**Background**

Wind and solar farms collect power at 690 V and send it out at 35 kV. Each cluster of generators needs its own compact outdoor transformer substation, delivered complete and connected in a few days. It stands on a plinth over a cable pit. Technicians visit it a few times a year, often alone. We expect to sell 300 a year.

**Goals**

- Step 1,600 kVA up from 690 V to 35 kV at 50 Hz. The ratio adjusts by ±5% in steps of 2.5%, with the station dead.
- Lose at most 21 kW at full load.
- Switch and protect each incoming cable, and the station as a whole.
- Allow the 35 kV side to be isolated and earthed only in the safe order, with at most 250 N on any handle.
- Do all work from outside, standing on the ground.
- Works cost: at most €90,000.

**Constraints**

- Size: at most 5.5 m long, 2.5 m wide and 3.1 m high, for an ordinary lorry.
- Mass: at most 10 t, ready for service, for the site crane.
- Cables from below: four of 3 × 240 mm² from the generators; three single cores of 50 mm² to the grid. All are 48 mm across.
- 35 kV network: 36 kV class, 170 kV impulse. Three-phase faults reach 25 kA for 1 s; the network limits earth faults to 1 kA.
- Climate: −25 to +40 °C, gusts of 30 m/s. Electrical rooms to IP54.
- Any insulating liquid may warm by at most 60 K at its top. A leak must run to the site's collecting pit, not into the soil.
- Standards: IEC 62271-202 for the station, IEC 60076 for the transformer.

---

## Two currents, two kinds of problem

1,600 kVA is 1,339 A at 690 V (1,600,000 / 690 / √3) but only 26.4 A at 35 kV. So copper section governs the low-voltage (LV) side, while air gaps and fault current govern the high-voltage (HV) side. I expect about 7.6% impedance, so the transformer feeds an LV fault with 1,339 / 0.076 = 17.6 kA. A gust of 30 m/s pulls on a door with ½ × 1.25 × 30² = 563 Pa.

## Fitting a lorry's width

| Choice | Taken | Alternative | Why it loses |
|---|---|---|---|
| Transformer | At the housing's end, on one skid | Beside the housing | 2,000 + 1,525 mm = 3.5 m wide |
| LV and HV rooms | Back to back, steel partition between | In a row | 2 × 2.93 + 1.53 m = 7.4 m long |
| Connection | Bushings pass through the housing's end wall onto bars | Cables | Three 35 kV cables with six terminations, and bundles for 1,339 A: cost |
| Cooling | Oil, natural flow, outdoors | Dry transformer indoors | 18 kW would have to leave an IP54 room through filters |
| HV insulation | Air, on an open bench | Gas-filled panel | Saves depth that we have, and I expect it to cost more |

The housing is 2,930 × 2,000 mm. LV doors face one way, HV doors the other. The partition leaves 700 mm for LV and 1,300 mm for HV.

## Core and coils

The LV winding has 23 turns, so 398 V / 23 = 17.3 V a turn. With 464 cm² of core, flux density is 17.3 / (4.44 × 50 × 0.0464) = 1.68 T. The HV winding uses 2,021 turns on the middle tap. 2,021 / 23 = 87.87, against 35,000 / 398.37 = 87.86 wanted.

LV foil of 600 × 0.8 mm carries 2.8 A/mm², and HV wire of 2.6 mm carries 2.9. At 0.021 Ω mm²/m, 21.7 m of foil loses 1.7 kW and 2,806 m of wire 2.6 kW. Three phases lose 12.8 kW. With stray and core losses I estimate 18.3 kW.

In the tank, at least 34 mm separates 35 kV from earth, from the LV side and from the next phase. The tap switch sits on the core's upper clamp. A rack carries one sprung bridge per phase along six studs, and a lever on the lid turns its pinion. The shaft parts at a slotted coupling, so the lid lifts without undoing a winding's lead.

## Keeping the oil cool and contained

Three radiators have 42 elements of 0.52 × 1.6 m: 70 m² on both sides, or 260 W/m². Oil swells by 1,150 l × 0.00075 × 110 K = 95 l; the conservator holds 107 l, of which about 99 l lie between the feed pipe's end and the breather.

A steel wall closed round each LV stem would heat, so the four stems pass through one stainless insert. A welded pan under the tank drains to the site's pit.

## Carrying 1,339 A

Copper bars of 80 × 10 mm run at 1.7 A/mm². Four 400 A breakers take the generators' cables; a 2,000 A frame breaker takes the sum. Laminate combs hold the busbars.

## Making the wrong order impossible

Each HV phase has a vacuum breaker, a disconnector that leaves about 300 mm of air when open, and an earthing switch. Notched discs on the shafts and two sliding bars enforce the order: breaker open, disconnector open, earthing switch closed. I estimate 100 N m to move the contacts, so a 450 mm handle needs 222 N.

The earthing blades share one shaft, which shorts the phases together. Its single 120 mm² lead therefore carries only the earth fault.

## Doors in a gale

The HV leaves are 1,025 mm wide. At their shared seam, 563 Pa × 2.05 m² = 1,154 N falls on two latch rods. With the gasket each takes about 670 N, so a steel fork backs the frame's flange at each rod.

## Materials and processes

At 300 a year, flat sheet and stock sections avoid press tools.

| Pieces | Material | Process and what it asks |
|---|---|---|
| Skid, floors, bench | Mild steel S235 | Sawn or laser-cut, welded, painted; threads where nuts can't be reached |
| Walls, roof, leaves | Steel DC01 | Laser-cut or punched, folded; 2 mm for most, relieved corners |
| Tank walls; floor, lid, conservator | Structural steel S355; S235 | Laser-cut, welded, leak-tested |
| Bushing insert | Stainless steel 304 | Laser-cut |
| Gland plates | Aluminium 5052-H32 | Laser-cut; no magnetic ring round single cores |
| Core | Grain-oriented electrical steel | Sheared with mitres, stacked |
| Coil supports | Densified wood, laminated pressboard | Sawn, routed |
| Bars and leads | Copper ETP | Sawn, or laser-cut and folded |
| Tap rack, contacts, pinion | G10 laminate, brass C360, phosphor bronze | Milled, turned, folded |
| HV switch shafts, latch rods | Structural steel S355 | Sawn bar; laser-cut |
| Breaker poles | Cast epoxy | Cast under vacuum |
| Combs, phase barriers | GPO-3 laminate | Routed |

Bought: LV breakers, vacuum bottles, spring mechanism, bushings, radiators and valves, gas relay, current transformers, arresters, relays, hinges, door handles and cable glands.

## Order of assembly

1. Weld and paint skid and housing.
2. Build HV bench, LV cabinets and control plate aside; lower them in while the roof is off.
3. Stack the core, lower the coils, close the top yoke, connect the leads, dry.
4. Lower core and coils over two conical pins in the tank; fit bushings, lid, conservator and radiators; fill with oil.
5. Slide the transformer against the housing, bolt it down, connect the bars.
6. Fit guards, screens and doors, test, and put the roof on. Take off the roof's lugs, and put their bolts back to close the holes.

## Check against the brief

| Target | Verdict |
|---|---|
| Size | Met: 4,550 × 2,200 × 2,740 mm over screw heads and lugs, against 5,500 × 2,500 × 3,100 mm |
| Mass 10 t | 8,450 kg by estimate; to be weighed |
| Rating, ratio, taps | Ratio met: 87.87 against 87.86; taps met: 50 or 51 turns of 2,021 make a step of 2.5%, two each way; the operator must padlock the lever while the station is live; rating to be tested |
| Losses 21 kW | 18.3 kW estimated; to be tested |
| Cable switching and protection | To be tested: one breaker for each generator cable, one for their sum, one at 35 kV |
| Safe order | Missed as a whole: enforced among the three HV switches, but not with the LV breaker |
| 250 N | 222 N estimated; to be tested |
| Work from outside | Doors and hatch serve it; high instruments need a ladder, so missed there; pipes and repeater dials must bring them down to chest height; the tank has no rungs, which would invite a climb |
| Cable entries | Met: seven glands for 48 mm |
| 170 kV impulse | To be tested; about 300 mm of air to earth, and 220 mm between phases with a barrier in it; the open disconnector's 300 mm must hold 195 kV; handbooks give 320 mm for 170 kV and 380 mm for 200 kV, so the gaps to earth and in the disconnector must grow before the test |
| 25 kA, 1 s | Missed at the given 50 mm² grid cables, which bear about 7 kA for 1 s (143 A/mm²), so current-limiting fuses must guard them at their far end, or the buyer agree to 185 mm² (25,000 / 143 = 175), with wider glands and cleats; vacuum bottles rated 31.5 kA, the rest of the path to be tested |
| Oil rise, IP54, cold, rooms at +40 °C | To be tested, the oil rise with the wider pan in place, since it narrows the radiators' air from below |
| Gusts | To be tested |
| 1 kA earth fault, both standards | To be tested |
| Leaks | Missed: radiators overhang the pan; it must reach out under them, with a drain sized for the fastest leak |
| Cost | Not costed, which must be done against €90,000 before release; direct bars, air insulation and untooled sheet serve it |
| Connected in a few days | Not shown; the work on cables, pan drain and plinth must be timed |

Weak spots that stay open until changed or covered by procedure:

- The interlocks ignore the LV breaker. It must be opened and locked before earthing, or generators could feed the earthed side. A trapped key, freed only by locking that breaker open, must unlock the earthing switch.
- The grid cable's end stays live until it is switched off and earthed elsewhere. The screens before it are only screwed on. They need a lock with two keys, one freed only by earthing the cable's far end, the other only by closing the earthing switch. The hatch above the transformer's lid opens into the same room and needs a lock for the same keys.
- The earthing switch closes at hand speed and isn't meant to close onto a fault; the trapped key must keep the generators off it.
- It earths the transformer's side only. With the breaker held open, the metal between breaker and disconnector stays unearthed, so each phase needs a point there for a portable earth.
- The pan holds about 190 l of 1,150 l, so its drain must be piped before the station is switched on.
- The conservator has only some 4 l to spare. Oil that swells by 0.0008 per K would need 101 l, so the drum must be longer.
- The leaves may bow between their latch rods in a gust and ease the gasket. Their bow must be worked out, and if the gasket lifts, they need deeper stiffeners or a latch at mid-height.
- The roof's lugs lift only the roof. The station has no lifting points of its own, so a sling plan under the skid is still needed. The skid needs lifting eyes, worked out for the weighed mass. The roof's lugs, drawn in place, come off after use, so that nobody slings the station by them.

## Not yet safe to lift or earth

The model that follows still lacks all three keys, the lifting eyes, the wider pan, the longer conservator, the points for portable earths and the lowered instruments. All hold up release, as does the buyer's answer on the cables and the gear at their far end. The model also still has the 300 mm gaps to earth and in the disconnector, and the glands and cleats for 50 mm² grid cables.

design.py (build123d, millimetres) builds the pieces and their assembly, and ends with product, the parts list, where each made piece names the folder of its shop programs. Its other words: bodies: what moves as one, the first standing still; joins: how the copies of a body hold; joints: a tree, each at 0 in the pose drawn; stops: copies that meet at the end of a range; loops: pins that close a linkage; couples: gears, screws, belts and cables; followers: pushed along until they touch; springs: their two ends; order: each copy with the way it comes from, and how far; show: about six seconds of the product at work; stands: false if it is held, hung or bolted down; mounted: what a wall, door or bench holds; yearly: how many are made in a year; spec: the ratings, loads, sizes and flows of such a product; drives: what moves each axis; tools: tool points with their payload; harnesses: wires and cables with their ends, holds and runs, cut to length; fills: oil, gas, sand, potting or vacuum in a vessel, not drawn. Part 1 of 10:

FILE: design.py
"""Box-type substation, 1600 kVA, 0.69 / 35 kV: an oil transformer and a switchgear housing on one skid.

x = 0 is the housing's wall toward the transformer, y = 0 the face with the low-voltage (LV) doors, z = 0 the ground.
In order: sizes, features, pieces, how they go together, assembly, product.
"""
from collections import namedtuple
from math import atan, cos, degrees, dist, hypot, pi, radians, sin, sqrt, tan

from build123d import *


RIGHT, LEFT, BACK, FRONT, UP, DOWN = (1, 0, 0), (-1, 0, 0), (0, 1, 0), (0, -1, 0), (0, 0, 1), (0, 0, -1)
SIDES = (-1, 1)
CUT = Mode.SUBTRACT


def polar(radius, angle, centre=(0, 0)):
    return centre[0] + radius * cos(radians(angle)), centre[1] + radius * sin(radians(angle))


def row(count, pitch, middle=0):
    return [middle + (k - (count - 1) / 2) * pitch for k in range(count)]


# ---------------------------------------------------------------- sizes: fasteners
CLEAR = {4: 4.5, 5: 5.5, 6: 6.6, 8: 9, 10: 11, 12: 13.5, 14: 15.5, 16: 17.5}
PITCH = {4: 0.7, 5: 0.8, 6: 1, 8: 1.25, 10: 1.5, 12: 1.75, 14: 2, 16: 2, 20: 1.5}  # M20 is the glands' fine thread
HEXAGON = {5: (8, 3.5, 4.7), 6: (10, 4, 5.2), 8: (13, 5.3, 6.8), 10: (16, 6.4, 8.4), 12: (18, 7.5, 10.8),
           14: (21, 8.8, 12.8), 16: (24, 10, 14.8), 42: (65, 26, 21)}  # across flats, head, nut
PAN_HEAD = {4: (8, 3.1), 5: (9.5, 3.7), 6: (12, 4.6)}
TAPPING_D, TAPPING_HEAD, PILOT = 4.8, (9.1, 4), 3.8  # tapping screws for thin sheet and tube, and their pilot hole
SHOULDER = {6: (5, 9.5, 10, 4.5), 8: (6, 11, 13, 5.5), 12: (10, 16, 18, 9), 16: (12, 18, 24, 11)}  # ISO 7379: thread, its length, head, its height
CONICAL_WASHER = {10: (23, 10.5, 2.5), 12: (29, 13, 3), 16: (39, 17, 4)}  # DIN 6796: outside, bore, height as fitted
WAVE_SPRING, THIN_NUT = (18, 12.2, 5), 8
FLANGE_BOLT = (12, 35, 26, 2)  # DIN 6921: thread, length, flange, its thickness
STUD_COLLAR, STUD_HOLE = (13, 4), 14  # the weld at the foot of a stud M10, ISO 13918, and a hole that clears it
LOCK_PIN_D, LOCK_HOLE = 8, 8.2
CORNER_RELIEF = 5
G1, G3_4, G1_2 = 33.249, 26.441, 20.955  # ISO 228 pipe threads

# ---------------------------------------------------------------- sizes: skid
LENGTH, DEPTH, EAVES_Z = 2930, 2000, 2545  # the housing
MID_Y = DEPTH / 2
SOLE_W, SOLE_T, SOLE_LIP, SOLE_TAIL = 90, 16, 8, 36
SKID = SKID_H, SKID_W, SKID_T = 160, 65, 8
SKID_X, SKID_TOP = -750, SOLE_T + SKID_H
FLOOR_T = 6
FLOOR_Z = SKID_TOP + FLOOR_T
CROSS_X = (16, 892, 1740, 2330, LENGTH)  # backs of the cross members
TANK_GAUGE = 820  # between the tank's feet
NOSE_X, NOSE_Y, NOSE_END = -1295, 141, (120, SKID_W, SKID_T)  # the narrower end under the guard
PAN_T, PAN_Z, ANCHOR_BAR = 3, 44, (40, 12)  # the pan lies level with the foot of its drain
SKID_BOSSES, SKID_BOSS_HOLE, SKID_BOSS = [(-251, 58), (1013, 100)], 30, (40, 20, 6)  # outside, bore, how far it stands out
PAN_PLUG_L = 10
SKID_SCREWS = [(-696, 36), (110, 36), (119, 150), (2263, 36), (2263, 156), (2610, 158), (2789, 158)]
SKID_SEAM_X, SKID_SEAM = (136, 2243), (3, 1)  # wide and deep
NOSE_SCREW, NOSE_HOLE_X, NOSE_HOLE = (28, 26), -1110, 20
STRAP_X, STRAP_W, STRAP_T, PAD_T = 2457, 55, 4, 20
STRAP_PATH = [(-96, 0), (-96, PAD_T + 2), (-50, PAD_T + 2), (0, 130)]  # its underside, (y, z)
PARTITION_Y = 700
FEEDER_X, FEEDER_ROW = (530, 1190), row(2, 410)  # middles of the two rows of breakers, and the places in a row
PHASE_PITCH = 280  # with barriers between the poles, and 300 of air from live metal to earth
PHASE_Y = row(3, PHASE_PITCH, 1325)  # high-voltage (HV) poles
LV_GLAND_Y, HV_GLAND_X = 230, 2600
GLAND_PLATE_W, GLAND_PLATE_T, GLAND_LAP, LV_GLAND_L, HV_GLAND_L = 180, 4, 30, 570, 780
EARTH_BOSS_AT, EARTH_BOSS = (1550, 520), (30, 12, 25)  # on the LV floor: outside, thread, length
GLAND_HOLE = 63.3  # gland hole M63

# ---------------------------------------------------------------- sizes: walls and roof
SKIN, WALL, WALL_R = 2, 40, 4  # sheet; depth and inside radius of the walls' folds
WALL_H = EAVES_Z - FLOOR_Z
DOOR_Z, DOOR_H, GAP = 280, 2000, 2  # leaf and frame each stand GAP from a seam
DOOR_X, LEAF_W, MULLION_W, SERVICE_W = 210, 650, 200, 550
MULLION_X = DOOR_X + 2 * LEAF_W
JAMB_X = MULLION_X + MULLION_W + SERVICE_W
HV_LEAF_W = (JAMB_X - DOOR_X) / 2
HINGE_SEAMS = {"LV": ((DOOR_X, 1), (MULLION_X, -1), (JAMB_X, -1)), "HV": ((DOOR_X, 1), (JAMB_X, -1))}  # x, and the side on which the leaf lies
LATCH_SEAMS = {"LV": (LEAF_W, 2 * LEAF_W + MULLION_W), "HV": (HV_LEAF_W,)}  # from the first hinge seam
SEAM_X, POST_RETURN = 2602, 170
REBATE, STOP_W = 22, 42  # the flange on which the gasket seats
GABLE_Z = 2250
OVER_Z = EAVES_Z - 22  # the way over the screens before the roof is on
THROAT_Z, THROAT_MARGIN = (1360, 1570), (40, 25)  # windows for the bushings
HATCH_Y, HATCH_Z, HATCH_LAP = (270, 1500), (1800, 2040), 35
HATCH_SCREWS = [(y, z) for y in row(3, 570, sum(HATCH_Y) / 2) for z in (HATCH_Z[0] + 15, HATCH_Z[1] - 15)]
TRUNK_Y, TRUNK_Z, TRUNK_OUT = (300, 440), (1735, 1785), 120  # where the transformer's wires enter
TRUNK_GLANDS = [(-95, 335), (-60, 335), (-95, 405), (-60, 405)]
EAVE, FASCIA_H, SOFFIT, ROOF_PITCH, ROOF_T = 85, 120, 45, 2, 1.5
CORNER, CORNER_H, CORNER_PROUD, CORNER_T = 90, 147, 3, 3
CORNER_IN = CORNER - EAVE - CORNER_PROUD
CORNER_SCREWS = [(24, 19), (0, 124), (-24, 19)]
LUG_X, LUG_W, LUG_T, LUG_EYE_Z, LUG_EYE = (965, 2073), 86, 8, 152, 30
LUG_BOLTS = [(x, z) for x in (-27, 27) for z in (24, 66)]
GUSSET_W, GUSSET_L, GUSSET_H, GUSSET_T = 76, 190, (44, 22), 3  # a tapered channel behind each lug; its tail bears on the roof
ROOF_BOLT_X, ROOF_BOLT_Y = row(3, 720, LENGTH / 2), 20
CEILING_EDGE, FOAM_T, RAFTER_Z = 32, 50, 60

# ---------------------------------------------------------------- sizes: doors (x from the hinge seam, z from the sill)
LEAF_FOLD, DOOR_SWING = 18, 100
HINGE_Z, HINGE_W, HINGE_H, HINGE_T, HINGE_OUT = (276, 1004, 1365, 1731), 48, 93, 11, 9
HINGE_SCREW_X, HINGE_PEGS = 14, row(2, 50)  # pegged, and screwed from behind
GASKET_IN, GASKET_W = 24, 15
LOUVRE_L, LOUVRE_W, LOUVRE_H, LOUVRE_PITCH, LOUVRE_COLUMN = 48, 14, 8, 29.4, 96
TOP_COLUMNS = [k * LOUVRE_COLUMN for k in (-2, -1, 1, 2)]
# louvre fields: middle from the hinge, lowest cut, columns, rows, filter
LEFT_FIELDS = [(325, 1229, TOP_COLUMNS, 22, "Large"), (346, 257, row(5, LOUVRE_COLUMN), 21, "Large")]
RIGHT_FIELDS = [(322, 1229, TOP_COLUMNS, 22, "Large"), (311, 318, row(4, LOUVRE_COLUMN), 14, "Small")]
FILTERS, FILTER_T, FILTER_RIM, FILTER_FRAME_T = {"Large": (490, 690), "Small": (380, 450)}, 10, 22, 1.5
FILTER_PAD, FILTER_MAT_T = (100, 12), 12  # the frame presses the mat's rim to FILTER_T
PLATE_AT, PLATE_SIZE, PLATE_T, RIVET_HOLE = (355, 1052), (245, 207), 1, 4.3
PLATE_RIVETS = [(i * (PLATE_SIZE[0] / 2 - 10), k * (PLATE_SIZE[1] / 2 - 10)) for i in SIDES for k in SIDES]
HANDLE_IN, SPINDLE_Z, DISH_DROP = 100, 929, 48  # from the latch seam; the dish's middle lies under the spindle
DISH, DISH_CUP, DISH_PROUD = (80, 180), (62, 160), 6
DISH_SCREWS = [(0, z) for z in row(2, 170, -DISH_DROP)]
LEVER_W, LEVER_L, LEVER_LIFT = 46, 92, 40
CAM_Y, CAM_T, CAM_THROW, CAM_SQUARE = 19, 5, 22, 10
CAM_PIN = CAM_THROW * cos(radians(45))
ROD_X, ROD_Y, ROD_W, ROD_T, ROD_BITE = 19, 24.3, 24, 5, 20
ROD_REACH, ROD_BEVEL = {1: DOOR_H - SPINDLE_Z - STOP_W + ROD_BITE, -1: SPINDLE_Z - STOP_W + ROD_BITE}, (3, 15)  # deep, angle
GUIDE_Z = {1: (SPINDLE_Z + 120, DOOR_H - 66), -1: (SPINDLE_Z - 180, 66)}
KEEPER_W, KEEPER_T, KEEPER_PRONG = 50, 8, 14  # a fork that backs the frame's flange at each rod, against 670 N of gale and gasket
STIFFENER, STIFFENER_T, STIFFENER_IN, STIFFENER_END = 15, 1.5, 50, 100
STAY_PIVOT, STAY_L, STAY_Z, STAY_T, STAY_SLOT_Y = (120, 40), 250, 72, 6, 22
STAY_SLOT, STAY_NOTCH, STAY_FALL_BACK = 8.2, 6, 12
SWITCH_Z, SWITCH_SCREWS = DOOR_H - STOP_W - KEEPER_PRONG / 2, row(2, 38)

# ---------------------------------------------------------------- sizes: tank
TANK_X, TANK_Y, TANK_T = (-660, -46), 200, 6  # outside of the long walls, and of the near end
TANK_HALF = MID_Y - TANK_Y - TANK_T
FOOT = FOOT_W, FOOT_H, FOOT_T = 120, 60, 8
TANK_FLOOR_T, TANK_LIP = 12, 25
FOOT_X = (SKID_X + 20, -4)
ANCHOR, ANCHOR_W, ANCHOR_BOLT, ANCHOR_HOLE = (80, FOOT_H, 10), 44, 48, 22  # rolled angles under the tank's corners, with 3 of play round M16
OUTER_ANCHOR, INNER_ANCHOR = (TANK_X[0] - ANCHOR_BOLT, 215), (FOOT_X[1] - ANCHOR_W / 2, TANK_Y - TANK_LIP + ANCHOR[2] - ANCHOR_BOLT)  # the front bolts
TANK_Z = SKID_TOP + FOOT_H + TANK_FLOOR_T
RIM_Z, RIM_W, RIM_T, RIM_OUT, RIM_HOLE = 1575, 50, 20, 40, 18
TANK_H = RIM_Z - TANK_Z
LID_T, LID_GASKET_T, GASKET_STOP = 12, 5, (20, 4)  # the lid is bolted down onto stop bars, which leave the gasket squeezed 20%
LID_UNDER = RIM_Z + RIM_T + GASKET_STOP[1]
LID_Z = LID_UNDER + LID_T
LID_X, LID_HALF = (TANK_X[0] - RIM_OUT, TANK_X[1] + RIM_OUT), MID_Y - TANK_Y + RIM_OUT
FRONT_BOLT_X = row(9, 68, -366)
END_BOLT_X, SIDE_BOLT_Y = {-1: FRONT_BOLT_X, 1: FRONT_BOLT_X[::2]}, row(13, 129)
LID_BOLTS = [(x, MID_Y + k * (LID_HALF - RIM_HOLE)) for k in SIDES for x in END_BOLT_X[k]] + \
            [(x, MID_Y + y) for x in (LID_X[0] + RIM_HOLE, LID_X[1] - RIM_HOLE) for y in SIDE_BOLT_Y]
COLLAR_T, COLLAR_Y = 8, (TANK_Y - TANK_LIP, TANK_Y + 10)  # closes the gap to the housing
COLLAR_X = LID_X[1] - COLLAR_T
THROAT_BAR, THROAT_SILL_Z, THROAT_GASKET_T = 20, 1330, 8  # the tank squeezes the gasket to 6
RIB, RIB_Z, RIB_X = (60, 30, 4), (646, 1023), -668
SIDE_RIB = (160, 40, 8)  # 190 MPa in ribs and walls at the relief valve's 55 kPa
HOOK_X, HOOK_T, HOOK_H = (-614, -258, -121), 16, 158
TANK_BOSS = (25, 10, 15)  # outside, bore, length
RATING_AT, RATING_SIZE, RATING_T, CARRIER_OUT, CARRIER_T, CARRIER_RIM = (-444, 1205), (160, 132), 2, 40, 6, 5
RATING_SCREWS, CARRIER_LEG = [(x, z) for x in row(2, 124) for z in row(2, 100)], (10, 100)
DRAIN_AT, DRAIN_OUT, DRAIN_BORE, DRAIN_THREAD = (-452, 300), 22, 19, 16
DRAIN_GUARD_W, DRAIN_GUARD_OUT, DRAIN_GUARD_Z = 116, 112, (250, 335, 505, 545)  # bottom, front band, eave, top
DRAIN_SCREWS, DRAIN_RECESS = row(2, 84), 7
DRAIN_LEDGE, DRAIN_COVER_FOOT = 20, 30  # unscrewed, the cover stands on the cheeks' ledges; a finger between them swings it out
SAMPLE_AT, EARTH_AT, LIP_BOLT_X = (-578, 341), (-581, 291), (-600, -193)
TANK_BOND = (LIP_BOLT_X[0], DEPTH - TANK_Y + TANK_LIP - 12, TANK_Z)  # earth bolt behind the tank
SKID_BOND = (SKID_SCREWS[0][0], DEPTH, SOLE_T + SKID_TOP - SKID_SCREWS[0][1])
LID_LUG_X, LID_LUG_Y, LID_STUDS = -160, 270, [(-595, 290), (-638, 330)]

# ---------------------------------------------------------------- sizes: radiators and guard
RADIATOR_Y, SEAT_Z, HEADER_RISE = row(3, 535, MID_Y), (340, 1440), 1600  # gooseneck radiators
SEAT, VALVE_NECK, SEAT_BORE, SEAT_BOLTS = 150, 25, 80, [polar(80, 45 + 90 * k) for k in range(4)]  # radiator seat, EN 50216-6
WAFER_T, RADIATOR_FLANGE, HEADER_D = 30, 18, 88.9
RADIATOR_X = TANK_X[0] - VALVE_NECK - WAFER_T
ELEMENTS, ELEMENT_PITCH, ELEMENT_W, FIRST_ELEMENT, NECK_X = 14, 45, 520, 175, 85
GUARD_X, GUARD_Y, GUARD_Z, GUARD_FOLD, GUARD_LAP = (-1525, -671), 150, (224, 2140), 20, 85
GUARD_HOLE, GUARD_PITCH = 38, 75
HANGING_HOLE, HANGING_X, HANGING_RISE = 6, (-1497, -688), 16  # a guard hangs by these while it is coated
GUARD_COLUMNS, GUARD_ROWS = row(11, GUARD_PITCH, -1101), row(21, 91, sum(GUARD_Z) / 2)
GUARD_BOLT_X, GUARD_BOLT_Z, GUARD_TOP_Z = -690, (347, 852, 1357), (2052, 2118)
GUARD_BOLTS = {"Front guard": (*GUARD_BOLT_Z, *GUARD_TOP_Z), "Rear guard": (*GUARD_BOLT_Z, GUARD_TOP_Z[0])}
GUARD_POST_W, GUARD_POST_T, GUARD_LUG_Z, GUARD_LUG_OUT = 36, 8, 2062, 20
GUARD_ANGLE = (80, 40, 8)  # rolled angle
GUARD_SEAM_Y, GUARD_SEAM_Z = 243, row(3, 819, sum(GUARD_Z) / 2)
BRACE_X, BRACE_Z = (-745, -595), 1960

# ---------------------------------------------------------------- sizes: conservator
DRUM_X, DRUM_Z, DRUM_Y, DRUM_L, DRUM_D, DRUM_T = -499, 2326, 303, 800, 420, 4
COVER_D, COVER_T, FLANGE_T = 462, 8, 15
COVER_GASKET_T, GASKET_RECESS = 4, 3  # squeezed 25% when the cover lies on the flange
COVER_BOLTS = [polar(219, (k + 0.5) * 360 / 16) for k in range(16)]
COVER_Y = DRUM_Y - FLANGE_T - COVER_T
DRUM_EYE_AT, DRUM_EYE, DRUM_LUG_R = (28, 274), 20, 31
GAUGE_DROP, HOOD_OUT = 180, 150
HOOD_PATH = [(-114, -108), (-76, -42), (76, -42), (114, -108)]
GAUGE_GLAND = (-96, -222)  # x, z from the drum's axis
PEDESTAL_W, PEDESTAL_FOLD, PEDESTAL_T, PEDESTAL_Y, SHOE_T = 264, 80, 6, (345, MID_Y + 3), 10
SHOE_STUDS = [(x, 50) for x in row(2, 160)]
BREATHER_RISE, BREATHER_OUT, BREATHER_DROP, BREATHER_BEND, BREATHER_BORE = 170, 110, 270, 55, G1_2 - 6
BREATHER_PATH = [(0, 0, 0), (0, BREATHER_OUT, 0), (0, BREATHER_OUT, -BREATHER_DROP)]
FILLER_Y, FILLER_SOCKET, SUMP_Y, SUMP_DROP = 600, (45, G1, 35), 90, 95
RELAY_AT, RELAY_SLOPE, RELAY_L, COCK_L, HEAD_L = (-227, 510, 1775), 2, 105, 120, 44  # at the riser's head
RELAY_BOLTS, PIPE_D, PIPE_BORE = row(2, 66), 33.7, 27.3  # DN25
RELAY_RUN = HEAD_L + RELAY_L + COCK_L
FEED_X, FEED_Z = RELAY_AT[0] - RELAY_RUN * cos(radians(RELAY_SLOPE)), RELAY_AT[2] + RELAY_RUN * sin(radians(RELAY_SLOPE))
BELLOWS_L = 180  # over the far pipe head, which can so be drawn back to let the relay in, and then finds its flange
FEED_PIPE_X, FEED_PIPE_Z = polar(BELLOWS_L, 90 - RELAY_SLOPE, (FEED_X, FEED_Z))
THERMOMETER_AT, PROBE_AT, RELIEF_AT = (-320, 400), (-186, 330), (-500, 1450)
POCKET_HEAD, POCKET_STEM, POCKET_BORE, POCKET_THREAD = (34, 25), (20, 65), 11, 15  # diameter and length
RELAY_GLANDS, RELIEF_GLAND, THERMOMETER_GLAND = (((-20, 45, -50), BACK), ((-RELAY_L, -25, 80), LEFT)), (42, 0, 70), (30, 0, 92)
RELIEF_BOLTS, RELIEF_PAD = [polar(55, 45 + 90 * k) for k in range(4)], 20

# ---------------------------------------------------------------- sizes: core and coils
CORE_X, CORE_Z, WINDOW_H = sum(TANK_X) / 2, 862, 700
PACKETS = [(248, 31), (232, 54), (210, 73), (182, 90), (148, 104), (108, 116), (58, 124)]  # strip width, half the stack: 464 cm2 net, 1.68 T
YOKE_RISE, STACK, STEP_LAP = (WINDOW_H + PACKETS[0][0]) / 2, PACKETS[-1][1], 6
OIL_GAP = 34  # from 35 kV to all else in the tank: 85 kV on test, at 2.5 kV a mm
FORMER_R, LV_BUILD, HV_BUILD, BOARD_T = (131, 134), 33, 40, 4  # the former passes the limb's corners by 3, and is then wedged
LV_R = (FORMER_R[1], FORMER_R[1] + LV_BUILD)
BARRIER_R, HV_R = row(2, BOARD_T, LV_R[1] + OIL_GAP / 2), (LV_R[1] + OIL_GAP, LV_R[1] + OIL_GAP + HV_BUILD)
LIMB_PITCH = 2 * HV_R[1] + OIL_GAP
LIMB_Y = row(3, LIMB_PITCH)
LV_H, HV_H, RING_T = 620, 580, 35  # the pressing rings stay 5 clear of each yoke
KVA, LV_VOLTS, HV_VOLTS = 1600, 690, 35000  # Dyn11, 17.3 V a turn, impedance 7.6%
LV_TURNS, LV_FOIL, HV_TURNS, HV_WIRE = 23, (600, 0.8), 2122, 2.6  # ten HV layers; 2021 turns on the middle tap, 50 or 51 from tap to tap
LV_DUCT_R, HV_DUCT_R, DUCT_W = (142, 156), sum(HV_R) / 2, 5  # cooling ducts within the windings: under 1000 W a m2 of wetted face
STICKS, STICK_W, WEDGE_CROWN, WEDGE_L = 8, 8, 20, 670  # the wedges reach into the pressing rings, and centre them too
END_SLOT_R, END_SLOT_W, END_SLOT_ARC = 219, 20, 24  # in the end rings, over the HV duct
OIL_WAY, TAIL_WAY_X, TAIL_WAY_Y, TAIL_WAY_H, TAIL_NOTCH_X, LEAD_NOTCH = (40, 10), 90, (-134, 30), 27, 190, (204, 40)  # in the pressing rings
CLAMP, CLAMP_L, CLAMP_PAD, BEAM_L = (160, 60, 8), 1544, 2, 1440  # clamps and cradles reach past the coils, and fend them off the tank
CLAMP_X, CLAMP_TOP = STACK + CLAMP_PAD, CORE_Z + YOKE_RISE + CLAMP[0] / 2
BEAM_H = YOKE_RISE - CLAMP[0] / 2 - LV_H / 2 - RING_T
TIE_X, TIE_Y, TIE_L, YOKE_BOLT_Y = 160, row(2, LIMB_PITCH), 850, row(2, 1330)
CORE_BOLT_Y, CORE_BOLT_L, CORE_BOLT_HOLE = row(2, 440), 290, 16  # these and the end bolts are drawn to 15 kN each
SLING_Y, SLING_LUG, SLING_EYE, SLING_RISE, SLING_LAP = 728, (55, 12), 26, 35, 50  # four lugs on edge lift the 2.7 t
CRADLE_H, CRADLE_W, CRADLE_L = CORE_Z - YOKE_RISE - CLAMP[0] / 2 - TANK_Z, 100, 570
CRADLE_RECESS, CRADLE_COUNTERBORE, CRADLE_HOLE = 12, 28, 48
LOCATOR_X, LOCATOR_D, LOCATOR_H, LOCATOR_CONE = 228, 44, 55, (6, 35)  # its tip and length; the cone catches a cradle that hangs 21 off
CLEAT_W, CLEAT_H, CLEAT_T, CLEAT_RISE = 50, 60, 15, 48
FIXING_LEG, FIXING_T, FIXING_BEND, FIXING_BOLT, FIXING_SLOT = 72, 8, 12, 48, (8, 14)  # slots, between centres and wide: 6 each way along, 2 across
FIXING_Y = TANK_HALF - CLEAT_T
FIXING_BOLT_Y = row(2, 2 * (FIXING_Y - FIXING_BOLT))
BUSHING_Z, LV_BUSHING_Y = 1470, row(4, 110, 435)  # neutral, L1, L2, L3
LEAD_W, LEAD_T, LEAD_X, LEAD_Z = 50, 10, -136, row(3, 65, 1320)  # the leads' plane, and the middles of star bar, L2 and L3
START_ANGLE, FINISH_X, TAIL_BEND = -30, 155, 15  # the foil starts on the phase tail, at the bore, and ends on the neutral tail, outside
TAIL_Y, TAIL_KNEE = LV_BUSHING_Y[1] - MID_Y - LIMB_Y[0], LV_H / 2 + TAIL_BEND
LINK_L, LINK_BOW, LINK_LEAN = BUSHING_Z - LEAD_Z[1], 18, 60
LV_CLEAT_Y, LV_CLEAT_T, LV_CLEAT_RIM, ROUTER_RELIEF = (575, 810, 1165), 20, 20, 6  # against 6 kN a metre at 44 kA peak; 50 clear of the brazed laps
LV_HOLE, HV_HOLE, HV_STUDS = 70, 74, [polar(61.5, 45 + 90 * k) for k in range(4)]  # tank holes 1/2000 and 24/250, which is the same from 12 to 36 kV
INSERT_Y, INSERT_Z = (215, 660), (1410, 1530)  # stainless, so that no steel ring closes round an LV stem
HV_PLATE = (770, 170, 12)  # let into the wall, as a flat and stiff seat for the HV bushings' gaskets
FLAG_AT, FLAG_L, FLAG_T, HV_CAP = 100, 145, 16, 450  # from the tank wall
HV_LEAD_X, HV_LEAD_Z, HV_LEAD_D, TAP_LEAD_D, HV_STEM_IN = CORE_X - 250, 1506, 10, 6, 122  # the HV leads rise here, and cross over the yoke
START_Y, FINISH_Y = row(3, LIMB_PITCH, MID_Y), row(3, LIMB_PITCH, MID_Y - 70)  # both ends of each HV winding leave at its top
LINE_Y = (*FINISH_Y[1:], START_Y[2])
DELTA_X, DELTA_Z = (CORE_X - 200, CORE_X - 135), 1460  # lanes through the hangers, for the two short links and the long one
LEAD_CLEAT_X, LEAD_CLEAT_Y, LEAD_CLEAT_T = (HV_LEAD_X - 25, CORE_X - CLAMP_X), (385, 1705), 20

# ---------------------------------------------------------------- sizes: tap switch
TAP_AT, TAP_STEP, TAPS = (-335, 290), 30, 5
GLAND_H, TAP_HUB_H, TAP_STOP_R, TAP_SHAFT_D = 26, 44, 26, 20
GLAND_D, GLAND_NECK, TAP_HUB_D, TAP_PIN_DROP, TAP_LEVER_DROP = 90, 40, 70, 16, 10
TAP_LEVER_D, TAP_LEVER_PATH = 12, [(-15, 0, 0), (-48, 0, 0), (-92, 0, -24), (-180, 0, -24)]
TAP_ANGLES = [270 + k * TAP_STEP for k in range(TAPS)]  # where the pointer stands
DIAL_R, DIAL_T, INDEX_R, INDEX_HOLE, PADLOCK_R, PADLOCK_HOLE = 95, 8, 55, 6.2, 75, 8
TICK_R, TICK_W, TICK_PITCH, TICK_DEPTH = (87, 92), 1.5, 3.5, 0.5  # one stroke for the first tap, five for the last
POINTER_W, POINTER_T, POINTER_R, POINTER_LIFT = 26, 20, 88, 0.5
PLUNGER_THREAD, PLUNGER_HEXAGON, PLUNGER_PIN, PLUNGER_TRAVEL = (12, 1.5), (14, 7), 6, 6
SHAFT_FOOT_Z, SHAFT_COLLAR, COUPLING_PIN_L, COUPLING_PINS_Z = 1566, (26, 4), 45, (1548, 1573)
COUPLING, COUPLING_SLOT, COUPLING_MOUTH = (40, 28, 54), (6.2, 25), (16, 8)  # it lets the lid lie 4 off sideways and 6 in height
MODULE, PINION_TEETH, PINION_W, PINION_H, JOURNAL_L = 2, 30, 12, 36, 25
PINION_R = MODULE * PINION_TEETH / 2
TAP_PITCH = PINION_R * radians(TAP_STEP)
TAP_Z, TAP_ROWS, TAP_GROUP_Y = 1532, row(2, 40), row(3, LIMB_PITCH, MID_Y + 140)  # the studs stand by turns in two rows
RACK_X, RACK_Y, RACK_BACK, RACK_T, RACK_PLAY = TAP_AT[0] - PINION_R, (TAP_AT[1] - 12, 1710), 20, 20, 0.5
PINION_Z = TAP_Z - RACK_T / 2 + 0.2
COUPLING_Z = PINION_Z + PINION_W
TAP_BAR_X, TAP_BAR_Y, TAP_BAR_T, TAP_BAR_W = -430, (262, 1715), 15, 84
TAP_STUD_D, TAP_STUD_H, TAP_STUD_HEXAGON, TAP_CUP = 12, 25, (13, 5), (6, 3, 12)  # the cup that takes a lead: outside, bore, length
HANGER_Y, HANGER_T, HANGER_RIM, HANGER_THREAD, DRIVE_BLOCK_W = (555, 860, 1235, 1570), 20, 12, 30, 40
BRIDGE_W, BRIDGE_T, BRIDGE_BASE, BRIDGE_REACH, BRIDGE_SEAT, DRIVER_HOLE = 22, 0.6, 18, 29, 1, 11
BRIDGE_SET = 4  # each finger is bent 4 degrees further out than it sits, for 10 N on its stud

# ---------------------------------------------------------------- sizes: LV switchgear
CABINET_W, CABINET_D, CABINET_H, TUBE, TUBE_T = 800, 650, 2200, 40, 2  # two bays in one frame
BOARD_X, BAY = DOOR_X + LEAF_W, CABINET_W - TUBE / 2
LADDER_X, CABINET_X, CABINET_Y = row(3, BAY, BOARD_X), row(2, BAY, BOARD_X), PARTITION_Y - SKIN - CABINET_D / 2  # middles
LEVELS = (FLOOR_Z + TUBE / 2, 520, 1020, FLOOR_Z + CABINET_H - TUBE / 2)  # heights of the rails' middles
CABINET_BOLT_Y, SOCKET_HOLE = row(2, 420), 22
FASCIA_Y, FASCIA_W, FASCIA_SCREW_X, FASCIA_SCREW_Z = 90, BAY - TUBE - 8, row(2, 400), 11
BAR_W, BAR_T, BUSBAR_L = 80, 10, 1540
LAP = [(u, v) for u in row(2, 40) for v in row(2, 40)]  # bar end 80, DIN 43673
BUSBARS = [(400, 930), (450, 830), (500, 730)]  # front face and middle of L1, L2, L3
EARTH_BAR, EARTH_BAR_Z = (40, 8), 450
EARTH_BAR_Y, NEUTRAL_X = LV_BUSHING_Y[0] - FLAG_T / 2, TANK_X[1] + FLAG_AT + FLAG_L - 20
EARTH_POINTS = row(2, 60, 1520)
COMB_T, COMB_SCREW_Y = 10, (400, 520)
MAIN_X, MAIN_POLES, MAIN_W, MAIN_H, MAIN_Y, MAIN_NOSE = FEEDER_X[0], row(3, 95), 310, 400, (92, 325), (250, 260)  # frame breaker
SHELF_T, MAIN_BOLTS = 8, [(x, y) for x in row(2, 340) for y in (160, 255)]
MAIN_Z = LEVELS[2] + TUBE / 2 + SHELF_T
MAIN_PAD_Z, MAIN_PAD_T, MAIN_PAD_Y, MAIN_PAD_HOLES = (1181, 1293), 15, 358, row(2, 30)
LINK_X, LV_CT_X, LV_CT = TANK_X[1] + FLAG_AT + FLAG_L - BAR_W / 2, row(3, 50, 300), 110
FEEDER_Z, FEEDER_Y, FEEDER_PLATE_T = LEVELS[1], 206, 4
FEEDER_SIZE, FEEDER_POLES, FEEDER_PAD, FEEDER_PAD_TOP = (140, 255, 110), row(3, 45), 113.5, 37  # moulded-case breaker 400 A
FEEDER_SCREWS, FEEDER_FOOT, TAP_W, TAP_T = [(x, y) for x in row(2, 45) for y in row(2, 180)], 20, 30, 6
SITE_CORE_D, TUNNEL_RISE, FEEDER_NUT = 23, 14, 12
METERS = {"Protection relay": (-150, 1400, (165.5, 161.5)), "Power analyser": (50, 1400, (92, 92))}  # x from the cabinet's middle, z, cut-out
STOP_AT = (50, 1220)
FAN_Y, FAN_Z, FAN_BRACKET_T, FAN_FLANGE, FAN_SCREWS = 520, 330, 4, 8, [(x, y) for x in row(2, 105) for y in row(2, 105)]
AUX_X, AUX_Y, AUX_W, AUX_Z = JAMB_X - SERVICE_W / 2, 480, 480, (620, 2020)  # the plate behind the service door
AUX_SCREWS = [(x, z) for x in row(2, AUX_W + 36) for z in row(2, 1200, sum(AUX_Z) / 2)]
RAIL_L, RAIL_X, RAIL_SLOTS = 380, -40, row(15, 25)
RAIL_SCREWS = [RAIL_X + RAIL_SLOTS[0], RAIL_X + RAIL_SLOTS[-1]]
RAIL_START = RAIL_SCREWS[0] + 10
CROSS_DUCT, UPRIGHT_DUCT, DUCT_DEEP, DUCT_WALL = (400, 40), (1380, 60), 60, 1.5  # long and wide
DUCT_X, DUCT_Y, DUCT_Z, DUCT_SLOT, DUCT_PITCH = AUX_X - 30, AUX_Y - DUCT_DEEP / 2, (1380, 1545, 1775, 1985, 945), 8, 20
UPRIGHT_X = DUCT_X + (CROSS_DUCT[0] + UPRIGHT_DUCT[1]) / 2
# The terminal plan, from the left: each cable's nets side by side. Cables come from below, the plate's own wires from above, one to a clamp.
# Plug-in jumpers bridge the ways of +24V, 0V, UPS_N, HV_TRIP, FUSED_L1 and FUSED_L2, and earth N and HV_IN at the way beside them.
# PE and SCREEN are earth terminals, that of the main earth two ways wide; the feed's +24V is a fuse terminal.
STRIPS = {"Terminal strip": {
              "gas relay": "+24V GAS_ALARM GAS_TRIP OIL_LOW", "thermometer": "+24V HOT_TRIP", "relief valve": "+24V PRESSURE_TRIP",
              "oil probe": "PT_A PT_B PT_C SCREEN", "relay inputs": "GAS_TRIP HOT_TRIP PRESSURE_TRIP HV_DOOR +24V 0V",
              "bus": "BUS_A BUS_B BUS_0V SCREEN", "LV door": "+24V 0V LV_DOOR", "service door": "+24V 0V SERVICE_DOOR",
              "relay voltages": "HV_U1 HV_U2 HV_U3 SCREEN", **{f"sensor L{k}": f"HV_U{k} SCREEN" for k in (1, 2, 3)},
              "breaker signals": "+24V HV_CLOSED 0V INTERLOCK CHARGED", "HV door": "+24V 0V HV_DOOR", "feed": "+24V", "earth": "PE"},
          "Power terminal strip": {
              "main earth": "PE -", "relay currents": "HV_I1 HV_I2 HV_I3 HV_IN", "HV currents": "HV_I1 HV_I2 HV_I3 HV_IN SCREEN",
              "fans": "FAN_L FAN_N PE", "instruments": "UPS_L UPS_N HV_TRIP PE", "mechanism": "UPS_N HV_TRIP HV_CLOSE MOTOR_L MOTOR_N PE",
              "heater": "HEAT_L HEAT_N PE", "secondary": "L N PE", "measuring": "FUSED_L1 FUSED_L2 FUSED_L3", "primary": "FUSED_L1 FUSED_L2 PE"}}
WAYS = {strip: [(group, net) for group, nets in groups.items() for net in nets.split()] for strip, groups in STRIPS.items()}
TERMINAL_PITCH, TERMINAL = 6.2, (47.7, 42, 33.4, 31.5)
# wide, high, deep, nose, shoulder; what it is sold as, grams
MODULES = {"Fuse switch": ((81, 96, 70, 45, 44), "fuse switch 3-pole 14 x 51, 690 V 32 A, with fuses aM 6 A", 330),
           "Surge protector": ((72, 90, 66, 45, 44), "surge protector type 2, 690 V 40 kA, with twin clamps", 284),
           "Miniature breaker": ((35.6, 85, 68, 45, 44), "circuit breaker 2-pole C6 230 V, with twin clamps", 136),
           "Power supply": ((40, 125, 113, 110, 100), "rail power supply 24 V 5 A 120 W", 432),
           "Controller": ((110, 100, 75, 70, 55), "PLC module 24 V 14 in 10 out", 599),
           "Climate controller": ((72, 90, 60, 45, 44), "temperature and humidity controller 230 V 3 W", 200),
           "Fibre box": ((50, 110, 90, 90, 80), "fibre splice box for a 35 mm rail, 6 LC duplex", 320),
           "Interface relay": ((12.4, 90, 76, 60, 50), "two-channel interface relay 24 V 6 A", 58),
           "Terminal strip": ((len(WAYS["Terminal strip"]) * TERMINAL_PITCH, *TERMINAL),
                              "strip of 40 rail terminals 4 mm2 32 A, 7 earth terminals and a terminal with fuse T 1 A, with jumpers", 470),
           "Power terminal strip": ((len(WAYS["Power terminal strip"]) * TERMINAL_PITCH, *TERMINAL),
                                    "strip of 19 rail terminals 4 mm2 800 V 32 A, 8 shorting test terminals and 8 earth terminals, one for 16 mm2, with jumpers",
                                    410),
           "End stop": ((9.5, 45, 30, 30, 22), "screw end clamp for a 35 mm rail", 13)}
RAILS = {1880: ["Fuse switch", "Surge protector", *["Miniature breaker"] * 3],
         1660: ["Power supply", "Controller", "Climate controller", "Interface relay", "Fibre box"], 1460: ["Terminal strip"], 865: ["Power terminal strip"]}
# x from the plate's middle, z; wide, high, deep; what it is sold as, grams
BOXES = {"UPS": ((-80, 1150), (240, 300, 160), "wall-mounted UPS 230 V 1 kVA with battery", 14000),
         "Dehumidifier": ((100, 735), (120, 180, 80), "cabinet dehumidifier 230 V 60 W", 1000)}
TRAY_W, TRAY_H, TRAY_Z = 100, 45, 1900  # carries the wires along the cabinets' rear posts
TRAY_X, TRAY_Y = (LADDER_X[0] - TUBE / 2, LADDER_X[2] + 5), CABINET_Y + CABINET_D / 2 - TUBE - TRAY_W / 2
GROMMET_HOLE, SIDE_GROMMET, PARTITION_GROMMET = 50, (BOARD_X + CABINET_W + SKIN, TRAY_Y, TRAY_Z + 21), (AUX_X + 320, PARTITION_Y - SKIN, 460)
HV_TRAY_AT = (660, PARTITION_Y + TRAY_W / 2, PARTITION_GROMMET[2] - 21)  # a second tray, on the HV side of the partition
SUPPLY_Y, SUPPLY_BOLTS = 280, [(x, y) for x in row(2, 160) for y in row(2, 170)]  # control transformer
HOSE_AT = (AUX_X + BOXES["Dehumidifier"][0][0], AUX_Y - 40)  # the dehumidifier drains into the cable pit

# ---------------------------------------------------------------- sizes: HV switchgear (y from the middle pole)
POLES = row(3, PHASE_PITCH)
BENCH_X, BENCH_Z, BENCH_W, BENCH_RAIL = (780, 2540), 1040, 790, (100, 60, 8)
NARROW_BEAM, WIDE_BEAM = (160, 60, 6), (250, 80, 12)
LEG, LEG_T, LEG_X, LEG_Y, LEG_FOOT_T, LEG_BOLT = 60, 6, (1080, 2450), row(2, BENCH_W + BENCH_RAIL[1]), 8, -55
BENCH_ANCHORS = row(3, LEG_Y[1])  # two feet and an earth bolt on each anchor bar
SHAFT_D, SQUARE = 30, 20  # 400 N on a handle give 190 MPa in the square
BREAKER_SHAFT_D, BREAKER_SQUARE = 50, 35  # the contact springs give 120 MPa in the shaft and 190 in the square
# tapped-base pillow blocks UCPA206 and 210: centre height, length, width, housing's diameter and width; bolts' pitch, thread, its depth
BLOCK = {SHAFT_D: (42.9, 94, 48, 82, 31), BREAKER_SHAFT_D: (57.2, 130, 60, 116, 36)}

BLOCK_BOLTS = {SHAFT_D: (66, 14, 18), BREAKER_SHAFT_D: (94, 16, 25)}
INNER_RING = {SHAFT_D: (39.7, 38.1, 15.9, 6, 18.6), BREAKER_SHAFT_D: (62.5, 51.6, 19, 10, 24)}  # outside, width, short side; set screw, its place
SHAFT_Z, BREAKER_Z = (BENCH_Z - BENCH_RAIL[0] - BLOCK[d][0] for d in (SHAFT_D, BREAKER_SHAFT_D))
EARTHING_X, SENSOR_X, HV_CT_X, BREAKER_X, POLE_X, ISOLATOR_X, INSULATOR_X, ARRESTER_X, TERMINAL_X = 900, 1020, 1300, 1600, 1700, 2200, 2260, 2430, 2570
SHAFTS = {"earthing switch": (EARTHING_X, SHAFT_Z, SHAFT_D), "breaker": (BREAKER_X, BREAKER_Z, BREAKER_SHAFT_D),
          "disconnector": (ISOLATOR_X, SHAFT_Z, SHAFT_D)}
POST_H, HV_BAR_W, HV_BAR_T = 380, 40, 8
LIVE_Z = BENCH_Z + POST_H  # underside of the bars
HV_CT_PADS, HV_CT_BOLTS = row(2, 120), [(x, y) for x in row(2, 180) for y in row(2, 170)]
POLE_H, POLE_TOP, POLE_FOOT, POLE_BOLTS = 720, 20, 20, [(x, y) for x in row(2, 160) for y in row(2, 160)]
BOTTLE_D, BOTTLE_H, STEM_D, STEM_OUT, CONTACT_GAP, WIPE = 125, 290, 36, 35, 18, 4
BOTTLE_Z = BENCH_Z + POLE_H - POLE_TOP
FORK_W, FORK_T, FORK_LAP, FORK_TIP, FORK_GAP, BAND_T = 56, 20, (-150, -92), 22, STEM_D + 1.6, 0.8
THROW = POLE_X - BREAKER_X
LEVER_TILT = degrees(atan((CONTACT_GAP + WIPE) / 2 / THROW))
TRUNNION_Z, TRUNNION_H, SPRING_L = BREAKER_Z + (CONTACT_GAP + WIPE) / 2, 24, 72
SPRING_Z = TRUNNION_Z + TRUNNION_H / 2
SPRING_D, SPRING_WIRE, SPRING_COILS, SPRING_FREE = 40, 8, 5, 85  # 3300 N as fitted
TRUNNION_W, TRUNNION_PIN, PUSH_ROD_D, PUSH_ROD_HOLE = 40, (16, 10), 32, 60
SEAT_FLANGE, SEAT_NECK, ROD_THREAD, WIPE_SETTING = (44, 5), (28, 32), 35, 4  # the spring seat screws in and out of the push rod
SEAT_STUD = WIPE_SETTING + THIN_NUT + ROD_THREAD
PUSH_ROD_Z = SPRING_Z + SPRING_L + SEAT_NECK[1] + WIPE_SETTING + THIN_NUT
BLADE_W, BLADE_T, TONGUE_T = 40, 10, 10
BLADE_SPACER, POLE_TERMINAL = (20, 12.2, TONGUE_T), (40, 17, POLE_TOP)  # outside, bore, length
BLADE_STOP, TONGUE_BEVEL = (*BLADE_SPACER[:2], TONGUE_T - 1), (2, 15)  # open blades close on the stop; the bevel (deep, angle) spreads them
EARTH_TONGUE, TONGUE_TIP = (50, 62), 36
BLADE_Z, BLADE_L, BLADE_ANGLE, BLADE_SWING, BLADE_TIE = 1480, 500, 135, 55, 430
EAR_L, EAR_ANGLE = 130, 205
EARTH_L, EARTH_SWING, EARTH_BOLTS, EARTH_TIE = 488, 90, (55, 95), 420
PANEL_X, PANEL_Y, PANEL_T, LEDGE_Z, SCREEN_Y = (640, 2740), BENCH_W / 2 + BENCH_RAIL[1], 4, 1090, 620
PANEL_SCREW_Z = (300, 620)
INTERLOCK_PLATE_T, PEG_D = 10, 12
FACE_Y = PANEL_Y + PANEL_T + INTERLOCK_PLATE_T
DISC_R, DISC_T, DISC_Y, STOP_R, STOP_ANGLE, LOCK_R = 80, 8, FACE_Y + 1, 50, 270, 130
NOTCH, BLOCKER_TIP, BLOCKER_PLAY = 12, 20, 1
HANDLE_L = 450  # contact friction and the blades' weight ask 100 N m, which is 220 N here
HANDLES = {"earthing switch": (EARTHING_X, 340, EARTH_SWING), "disconnector": (ISOLATOR_X, 300, BLADE_SWING)}  # x, how the arm points, swing
BLOCKER_T, BLOCKER_RISE, BLOCKER_KNOB_X, INTERLOCK_SWITCH_AT, INTERLOCK_SCREWS = 8, 108, 1950, (2015, SHAFT_Z - 48), row(2, 28)
BLOCKER_GUIDES = {"breaker interlock": [(x, SHAFT_Z) for x in (1860, 2050)], "earthing interlock": [(x, SHAFT_Z + BLOCKER_RISE) for x in (860, 2240)]}
MECHANISM_GAP, MECHANISM_BOLTS = 17, [(x, z) for x in row(2, 340) for z in (-200, 176)]
SCREENS, SCREEN_Z, WINDOW_Z, WINDOW = 2, (LEDGE_Z + 8, 2230), 1650, (600, 400)
SCREEN_W = (PANEL_X[1] - PANEL_X[0]) / SCREENS
SCREEN_X = row(SCREENS, SCREEN_W, sum(PANEL_X) / 2)
SCREEN_SCREWS = [(x, z) for z in (SCREEN_Z[0] + 18, SCREEN_Z[1] - 18) for x in row(2, 800)]
BARRIER_X, BARRIER_H, BARRIER_T, BARRIER_BOLT_Z = (245, 2660), 1040, 4, 28  # 345 of air from cap to cap of the bushings, round its end
BARRIER_CLEAT_X, BARRIER_CLEAT_T = (SENSOR_X, INSULATOR_X), 12
HEATER_AT, HEATER_L, HEATER_SCREWS = (1950, 1050), 220, row(2, 250)
OUTPUT_D, OUTPUT_L, OUTPUT_Y = 70, 60, DISC_Y + DISC_T - FACE_Y  # the spring mechanism's hollow shaft

# ---------------------------------------------------------------- sizes: wiring
CORE_D = {0.34: 1.6, 0.5: 2.1, 0.75: 2.3, 1: 2.6, 1.5: 3, 2.5: 3.7, 4: 4.2, 6: 4.8, 16: 7.3, 35: 10.1, 70: 13.3, 95: 15.1, 120: 16.6, 240: 22.5}  # by mm2
SITE_CABLE_D, CONDUIT_BORE, GLAND_GRIP = 48, 7, 14  # the conduit is 10 across, as are the cables that pass an M20 gland without one
ENTRY_Z, PANEL_ENTRY_Z, FLOOR_BAR_AT = 540, 400, (1770, 1200)  # where the small cables leave the HV room, enter it, and cross its floor
PANEL_GLANDS = {"mechanism": 1920, "breaker signals": 1960}  # x
PARTITION_GLANDS = {"HV currents": (1835, ENTRY_Z), "mechanism": (1875, ENTRY_Z), "heater": (1915, ENTRY_Z), "HV door": (UPRIGHT_X + 12, 2140)}
SMALL_GLAND_HOLE, TRUNK_SLOT, TRUNK_WAY_Z, EDGE_T = 20.3, (70, 34), 1769, 2  # gland hole M20; the wall's slot, between centres and wide
LOW_GROMMET, TAP_GROMMET = (SIDE_GROMMET[0], TRAY_Y, 320), (SIDE_GROMMET[0], 530, 2080)
LOW_LANES = {"instruments": (0, 8), "fans": (11, -11), "earth": (-11, -11)}  # y and z in the low grommet
TRAY_SLOTS = row(8, 200, (TRAY_X[1] - TRAY_X[0]) / 2)
TIE_BAR_L, TIE_W, TIE_T, TIE_PITCH, TIE_BAR_SLOT = CABINET_D, 25, 3, 50, (14, 6)  # slotted flat bar, welded on flat or on edge
TIE_LAND = 6  # from the bar's middle to where a bundle lies on it
TIE_SLOT, HEADER_TIES, HEADER_TIE_Y, PLATE_TIE_Z = (8, 3), row(4, 300, 2230), -23, (645, 720)  # between centres and wide; slots in the sheets themselves
COVER_BAR_Z, LOOM_Y, LOOM_Z, DROP_X, LINTEL_BAR_Z, FAN_BAR_Z = (1275, 1525), 130, 1600, 1080, 2460, 300
LANES = {"instruments": 430, "LV doors": 447, "transformer": 465, "mains": 465, "24 V": 442, "HV signals": 436, "HV door": 450, "fibre": 428}  # y in the ducts
RISERS = {"mains": UPRIGHT_X - 12, "HV signals": UPRIGHT_X + 5, "HV door": PARTITION_GLANDS["HV door"][0], "fibre": UPRIGHT_X + 23}  # x in the upright duct
FIBRE_AT = (RISERS["fibre"], LANES["fibre"])
BENCH_BAR_Z, RISER_BAR_X, SIDE_BAR_AT, WALL_BAR_Z = 990, 1885, (455, 1775), (2460, 2240)
CLEAT_Z, CABLE_CLEAT, SCREEN_STUD = 600, (90, 50, 66), 80  # the cleat: wide, along the cable, deep
CLEAT_OUT = HV_GLAND_X - LEG_X[1] - LEG / 2
EARTH_STUD = (14, 2, 2, 16)  # flange, its thickness, room for the lug, length
DOOR_BOND, COVER_STUD, PLATE_STUD = ((80, 1010), (25, 1150)), (-25, 1350), (-110, 1948)  # x and z on leaf and frame, meter cover, control plate
DOOR_BOND_L, SWITCH_BOND_L = 300, 850  # free lengths of the earth leads that move
BINDING_TAPES = row(3, 160, 80)  # round the HV windings and their tap leads, from the middle
BRAID_Y, BUS_TAP_X, LID_BAR_X, CORE_BOND_Y = -PHASE_PITCH / 2, 1560, -200, DEPTH - HANGER_Y[2]
NIPPLE = (18, 14, 12, 20)  # an instrument's own gland: outside, length, bore, and how deep the clamps lie behind it
CLAMP_DEEP, TWIN_DEEP, FERRULE_L = 22, 34, 8  # from a device's back to its clamps and to their twins; how far a ferrule goes in
# The devices on the control plate: side (1 is the top), middle, pitch and names of each row of clamps. "on" is the twin of "in".
CLAMPS = {"Fuse switch": {**{f"L{k + 1}": (1, x, 27, str(2 * k + 1)) for k, x in enumerate(row(3, 27))}, "out": (-1, 0, 27, "2 4 6")},
          "Surge protector": {"in": (-1, 0, 18, "L1 L2 L3"), "on": (-1, 0, 18, "L1 L2 L3"), "earth": (1, 27, 18, "PE")},
          "Miniature breaker": {"in": (1, 0, 17.8, "1 3"), "on": (1, 0, 17.8, "1 3"), "out": (-1, 0, 17.8, "2 4")},
          "Power supply": {"in": (1, 0, 7.5, "L N PE"), "out": (-1, 0, 6.2, "P1 P2 M1 M2 M3")},
          "Controller": {"supply": (-1, -40, 4, "P M"), "Pt100": (-1, -20, 4, "A B C S"), "inputs": (-1, 0, 4, "I1 I2 I3 I4"),
                         "bus": (-1, 20, 4, "A B G S"), "breaker": (-1, 41, 4, "I5 I6 I7 Q1 Q2 M")},
          "Climate controller": {"in": (1, -27, 7.5, "L N"), "fans": (1, -9, 7.5, "L N"), "heater": (1, 9, 7.5, "L N"), "drier": (1, 27, 7.5, "L N")},
          "Interface relay": {"contacts": (1, 0, 4, "11 14 24"), "coils": (-1, 0, 4, "1A1 2A1 A2")},
          "UPS": {"in": (-1, -80, 8, "L N PE"), "out 1": (-1, -40, 8, "L N"), "out 2": (-1, 80, 8, "L N"), "out 3": (-1, 100, 8, "L N")},
          "Dehumidifier": {"in": (1, 40, 8, "L N PE")}}
DEVICES = {"F1": "Fuse switch-1", "F2": "Surge protector-1", **{f"Q{k}": f"Miniature breaker-{k}" for k in (1, 2, 3)}, "G1": "UPS-1",
           "G2": "Power supply-1", "A1": "Controller-1", "A2": "Climate controller-1", "K1": "Interface relay-1", "E1": "Dehumidifier-1",
           "X1": "Terminal strip-1", "X2": "Power terminal strip-1"}
# Sockets and stud blocks: x, y, pitch, poles. Current circuits end on studs M4, so that they can't be unplugged.
STUD_PITCH, STUD_BLOCK, PLUG_POCKET = 11, (12, 8), {5.08: (15.4, 8), 3.81: (11.4, 6)}  # wide and high or deep
SOCKETS = {"Protection relay": {"LV currents": (-45, 55, STUD_PITCH, 4), "breaker": (10, 55, 5.08, 5), "inputs": (-55, 0, 3.81, 6),
                                "voltages": (-20, 0, 3.81, 5), "bus": (12, 0, 3.81, 4), "bus on": (50, 0, 3.81, 4),
                                "HV currents": (-48, -55, STUD_PITCH, 4), "supply": (0, -55, 5.08, 6), "stop": (36, -55, 3.81, 7),
                                "earth": (68, -55, STUD_PITCH, 1)},
           "Power analyser": {"currents": (0, 30, STUD_PITCH, 6), "bus": (0, 0, 3.81, 4), "voltages": (-18, -28, 5.08, 5), "supply": (22, -28, 5.08, 2)},
           "Frame breaker": {"secondary": (0, LOOM_Y - MAIN_Y[0], 5.08, 5)}}
SOCKET_FACES = {"Protection relay": -150, "Power analyser": -60, "Frame breaker": MAIN_H}
MECHANISM_SOCKETS, SOCKET_OUT = {"M23 6": (100, -170, 23), "M12 5": (100, -110, 12), "M8 3": (45, -130, 8)}, 12  # y, z and thread, on its right side
LV_CT_STUDS, HV_CT_STUDS, FAN_TERMINALS = (0, -32, LV_CT / 2 + 18), (-118, 0, 36), (40, 14, 28)
FAN_PITCH, STOP_PITCH, SUPPLY_PITCH, SUPPLY_CLAMPS = 8, 4.5, 12, {"primary": 30, "secondary": -30}  # clamps of fans, stop button, control transformer


# ================================================================ features
def outline(points, plane=Plane.XY):
    """A sketch through points (u, v), or (u, v, corner radius)."""
    with BuildSketch(plane) as sketch:
        Polygon(*[p[:2] for p in points], align=None)
        for u, v, radius in [p for p in points if len(p) == 3]:
            fillet(sketch.vertices().sort_by_distance((u, v, 0))[0], radius)
    return sketch.sketch


def folded(path, t, plane=Plane.XY, radius=None):
    """The section of a folded sheet. The metal lies left of the path; the inside radius is one thickness unless given."""
    radius = radius or t
    ways = [(Vector(b) - Vector(a)).normalized() for a, b in zip(path, path[1:])]
    near, far = [], []
    for point, before, after in zip(path, [ways[0], *ways], [*ways, ways[-1]]):
        shift = Vector(-before.Y - after.Y, before.X + after.X) * (t / (1 + before.dot(after)))
        turn = before.cross(after).Z
        radii = ((), ()) if abs(turn) < 1e-9 else ((radius + t,), (radius,)) if turn > 0 else ((radius,), (radius + t,))
        near.append((*point, *radii[0]))
        far.append((point[0] + shift.X, point[1] + shift.Y, *radii[1]))
    return outline(near + far[::-1], plane)


def channel(section, plane=Plane.XY):
    """A rolled channel: its back runs from the origin along v, its flanges point along u."""
    high, wide, t = section
    return outline([(0, 0), (wide, 0), (wide, t), (t, t), (t, high - t), (wide, high - t), (wide, high), (0, high)], plane)


def block(x, y, z, mode=Mode.ADD):
    """A box between limits; one number is a width about zero."""
    limits = [sorted(v) if isinstance(v, (tuple, list)) else (-v / 2, v / 2) for v in (x, y, z)]
    with Locations(tuple((a + b) / 2 for a, b in limits)):
        Box(*[b - a for a, b in limits], mode=mode)


def toward(point, way):
    """The place at point whose z runs along way."""
    return Plane(point, x_dir=BACK if abs(Vector(way).X) > 0.9 else RIGHT, z_dir=way).location


def boss(d, points, way, length, mode=Mode.ADD):
    with Locations(*[toward(p, way) for p in points]):
        Cylinder(d / 2, length, align=(Align.CENTER, Align.CENTER, Align.MIN), mode=mode)
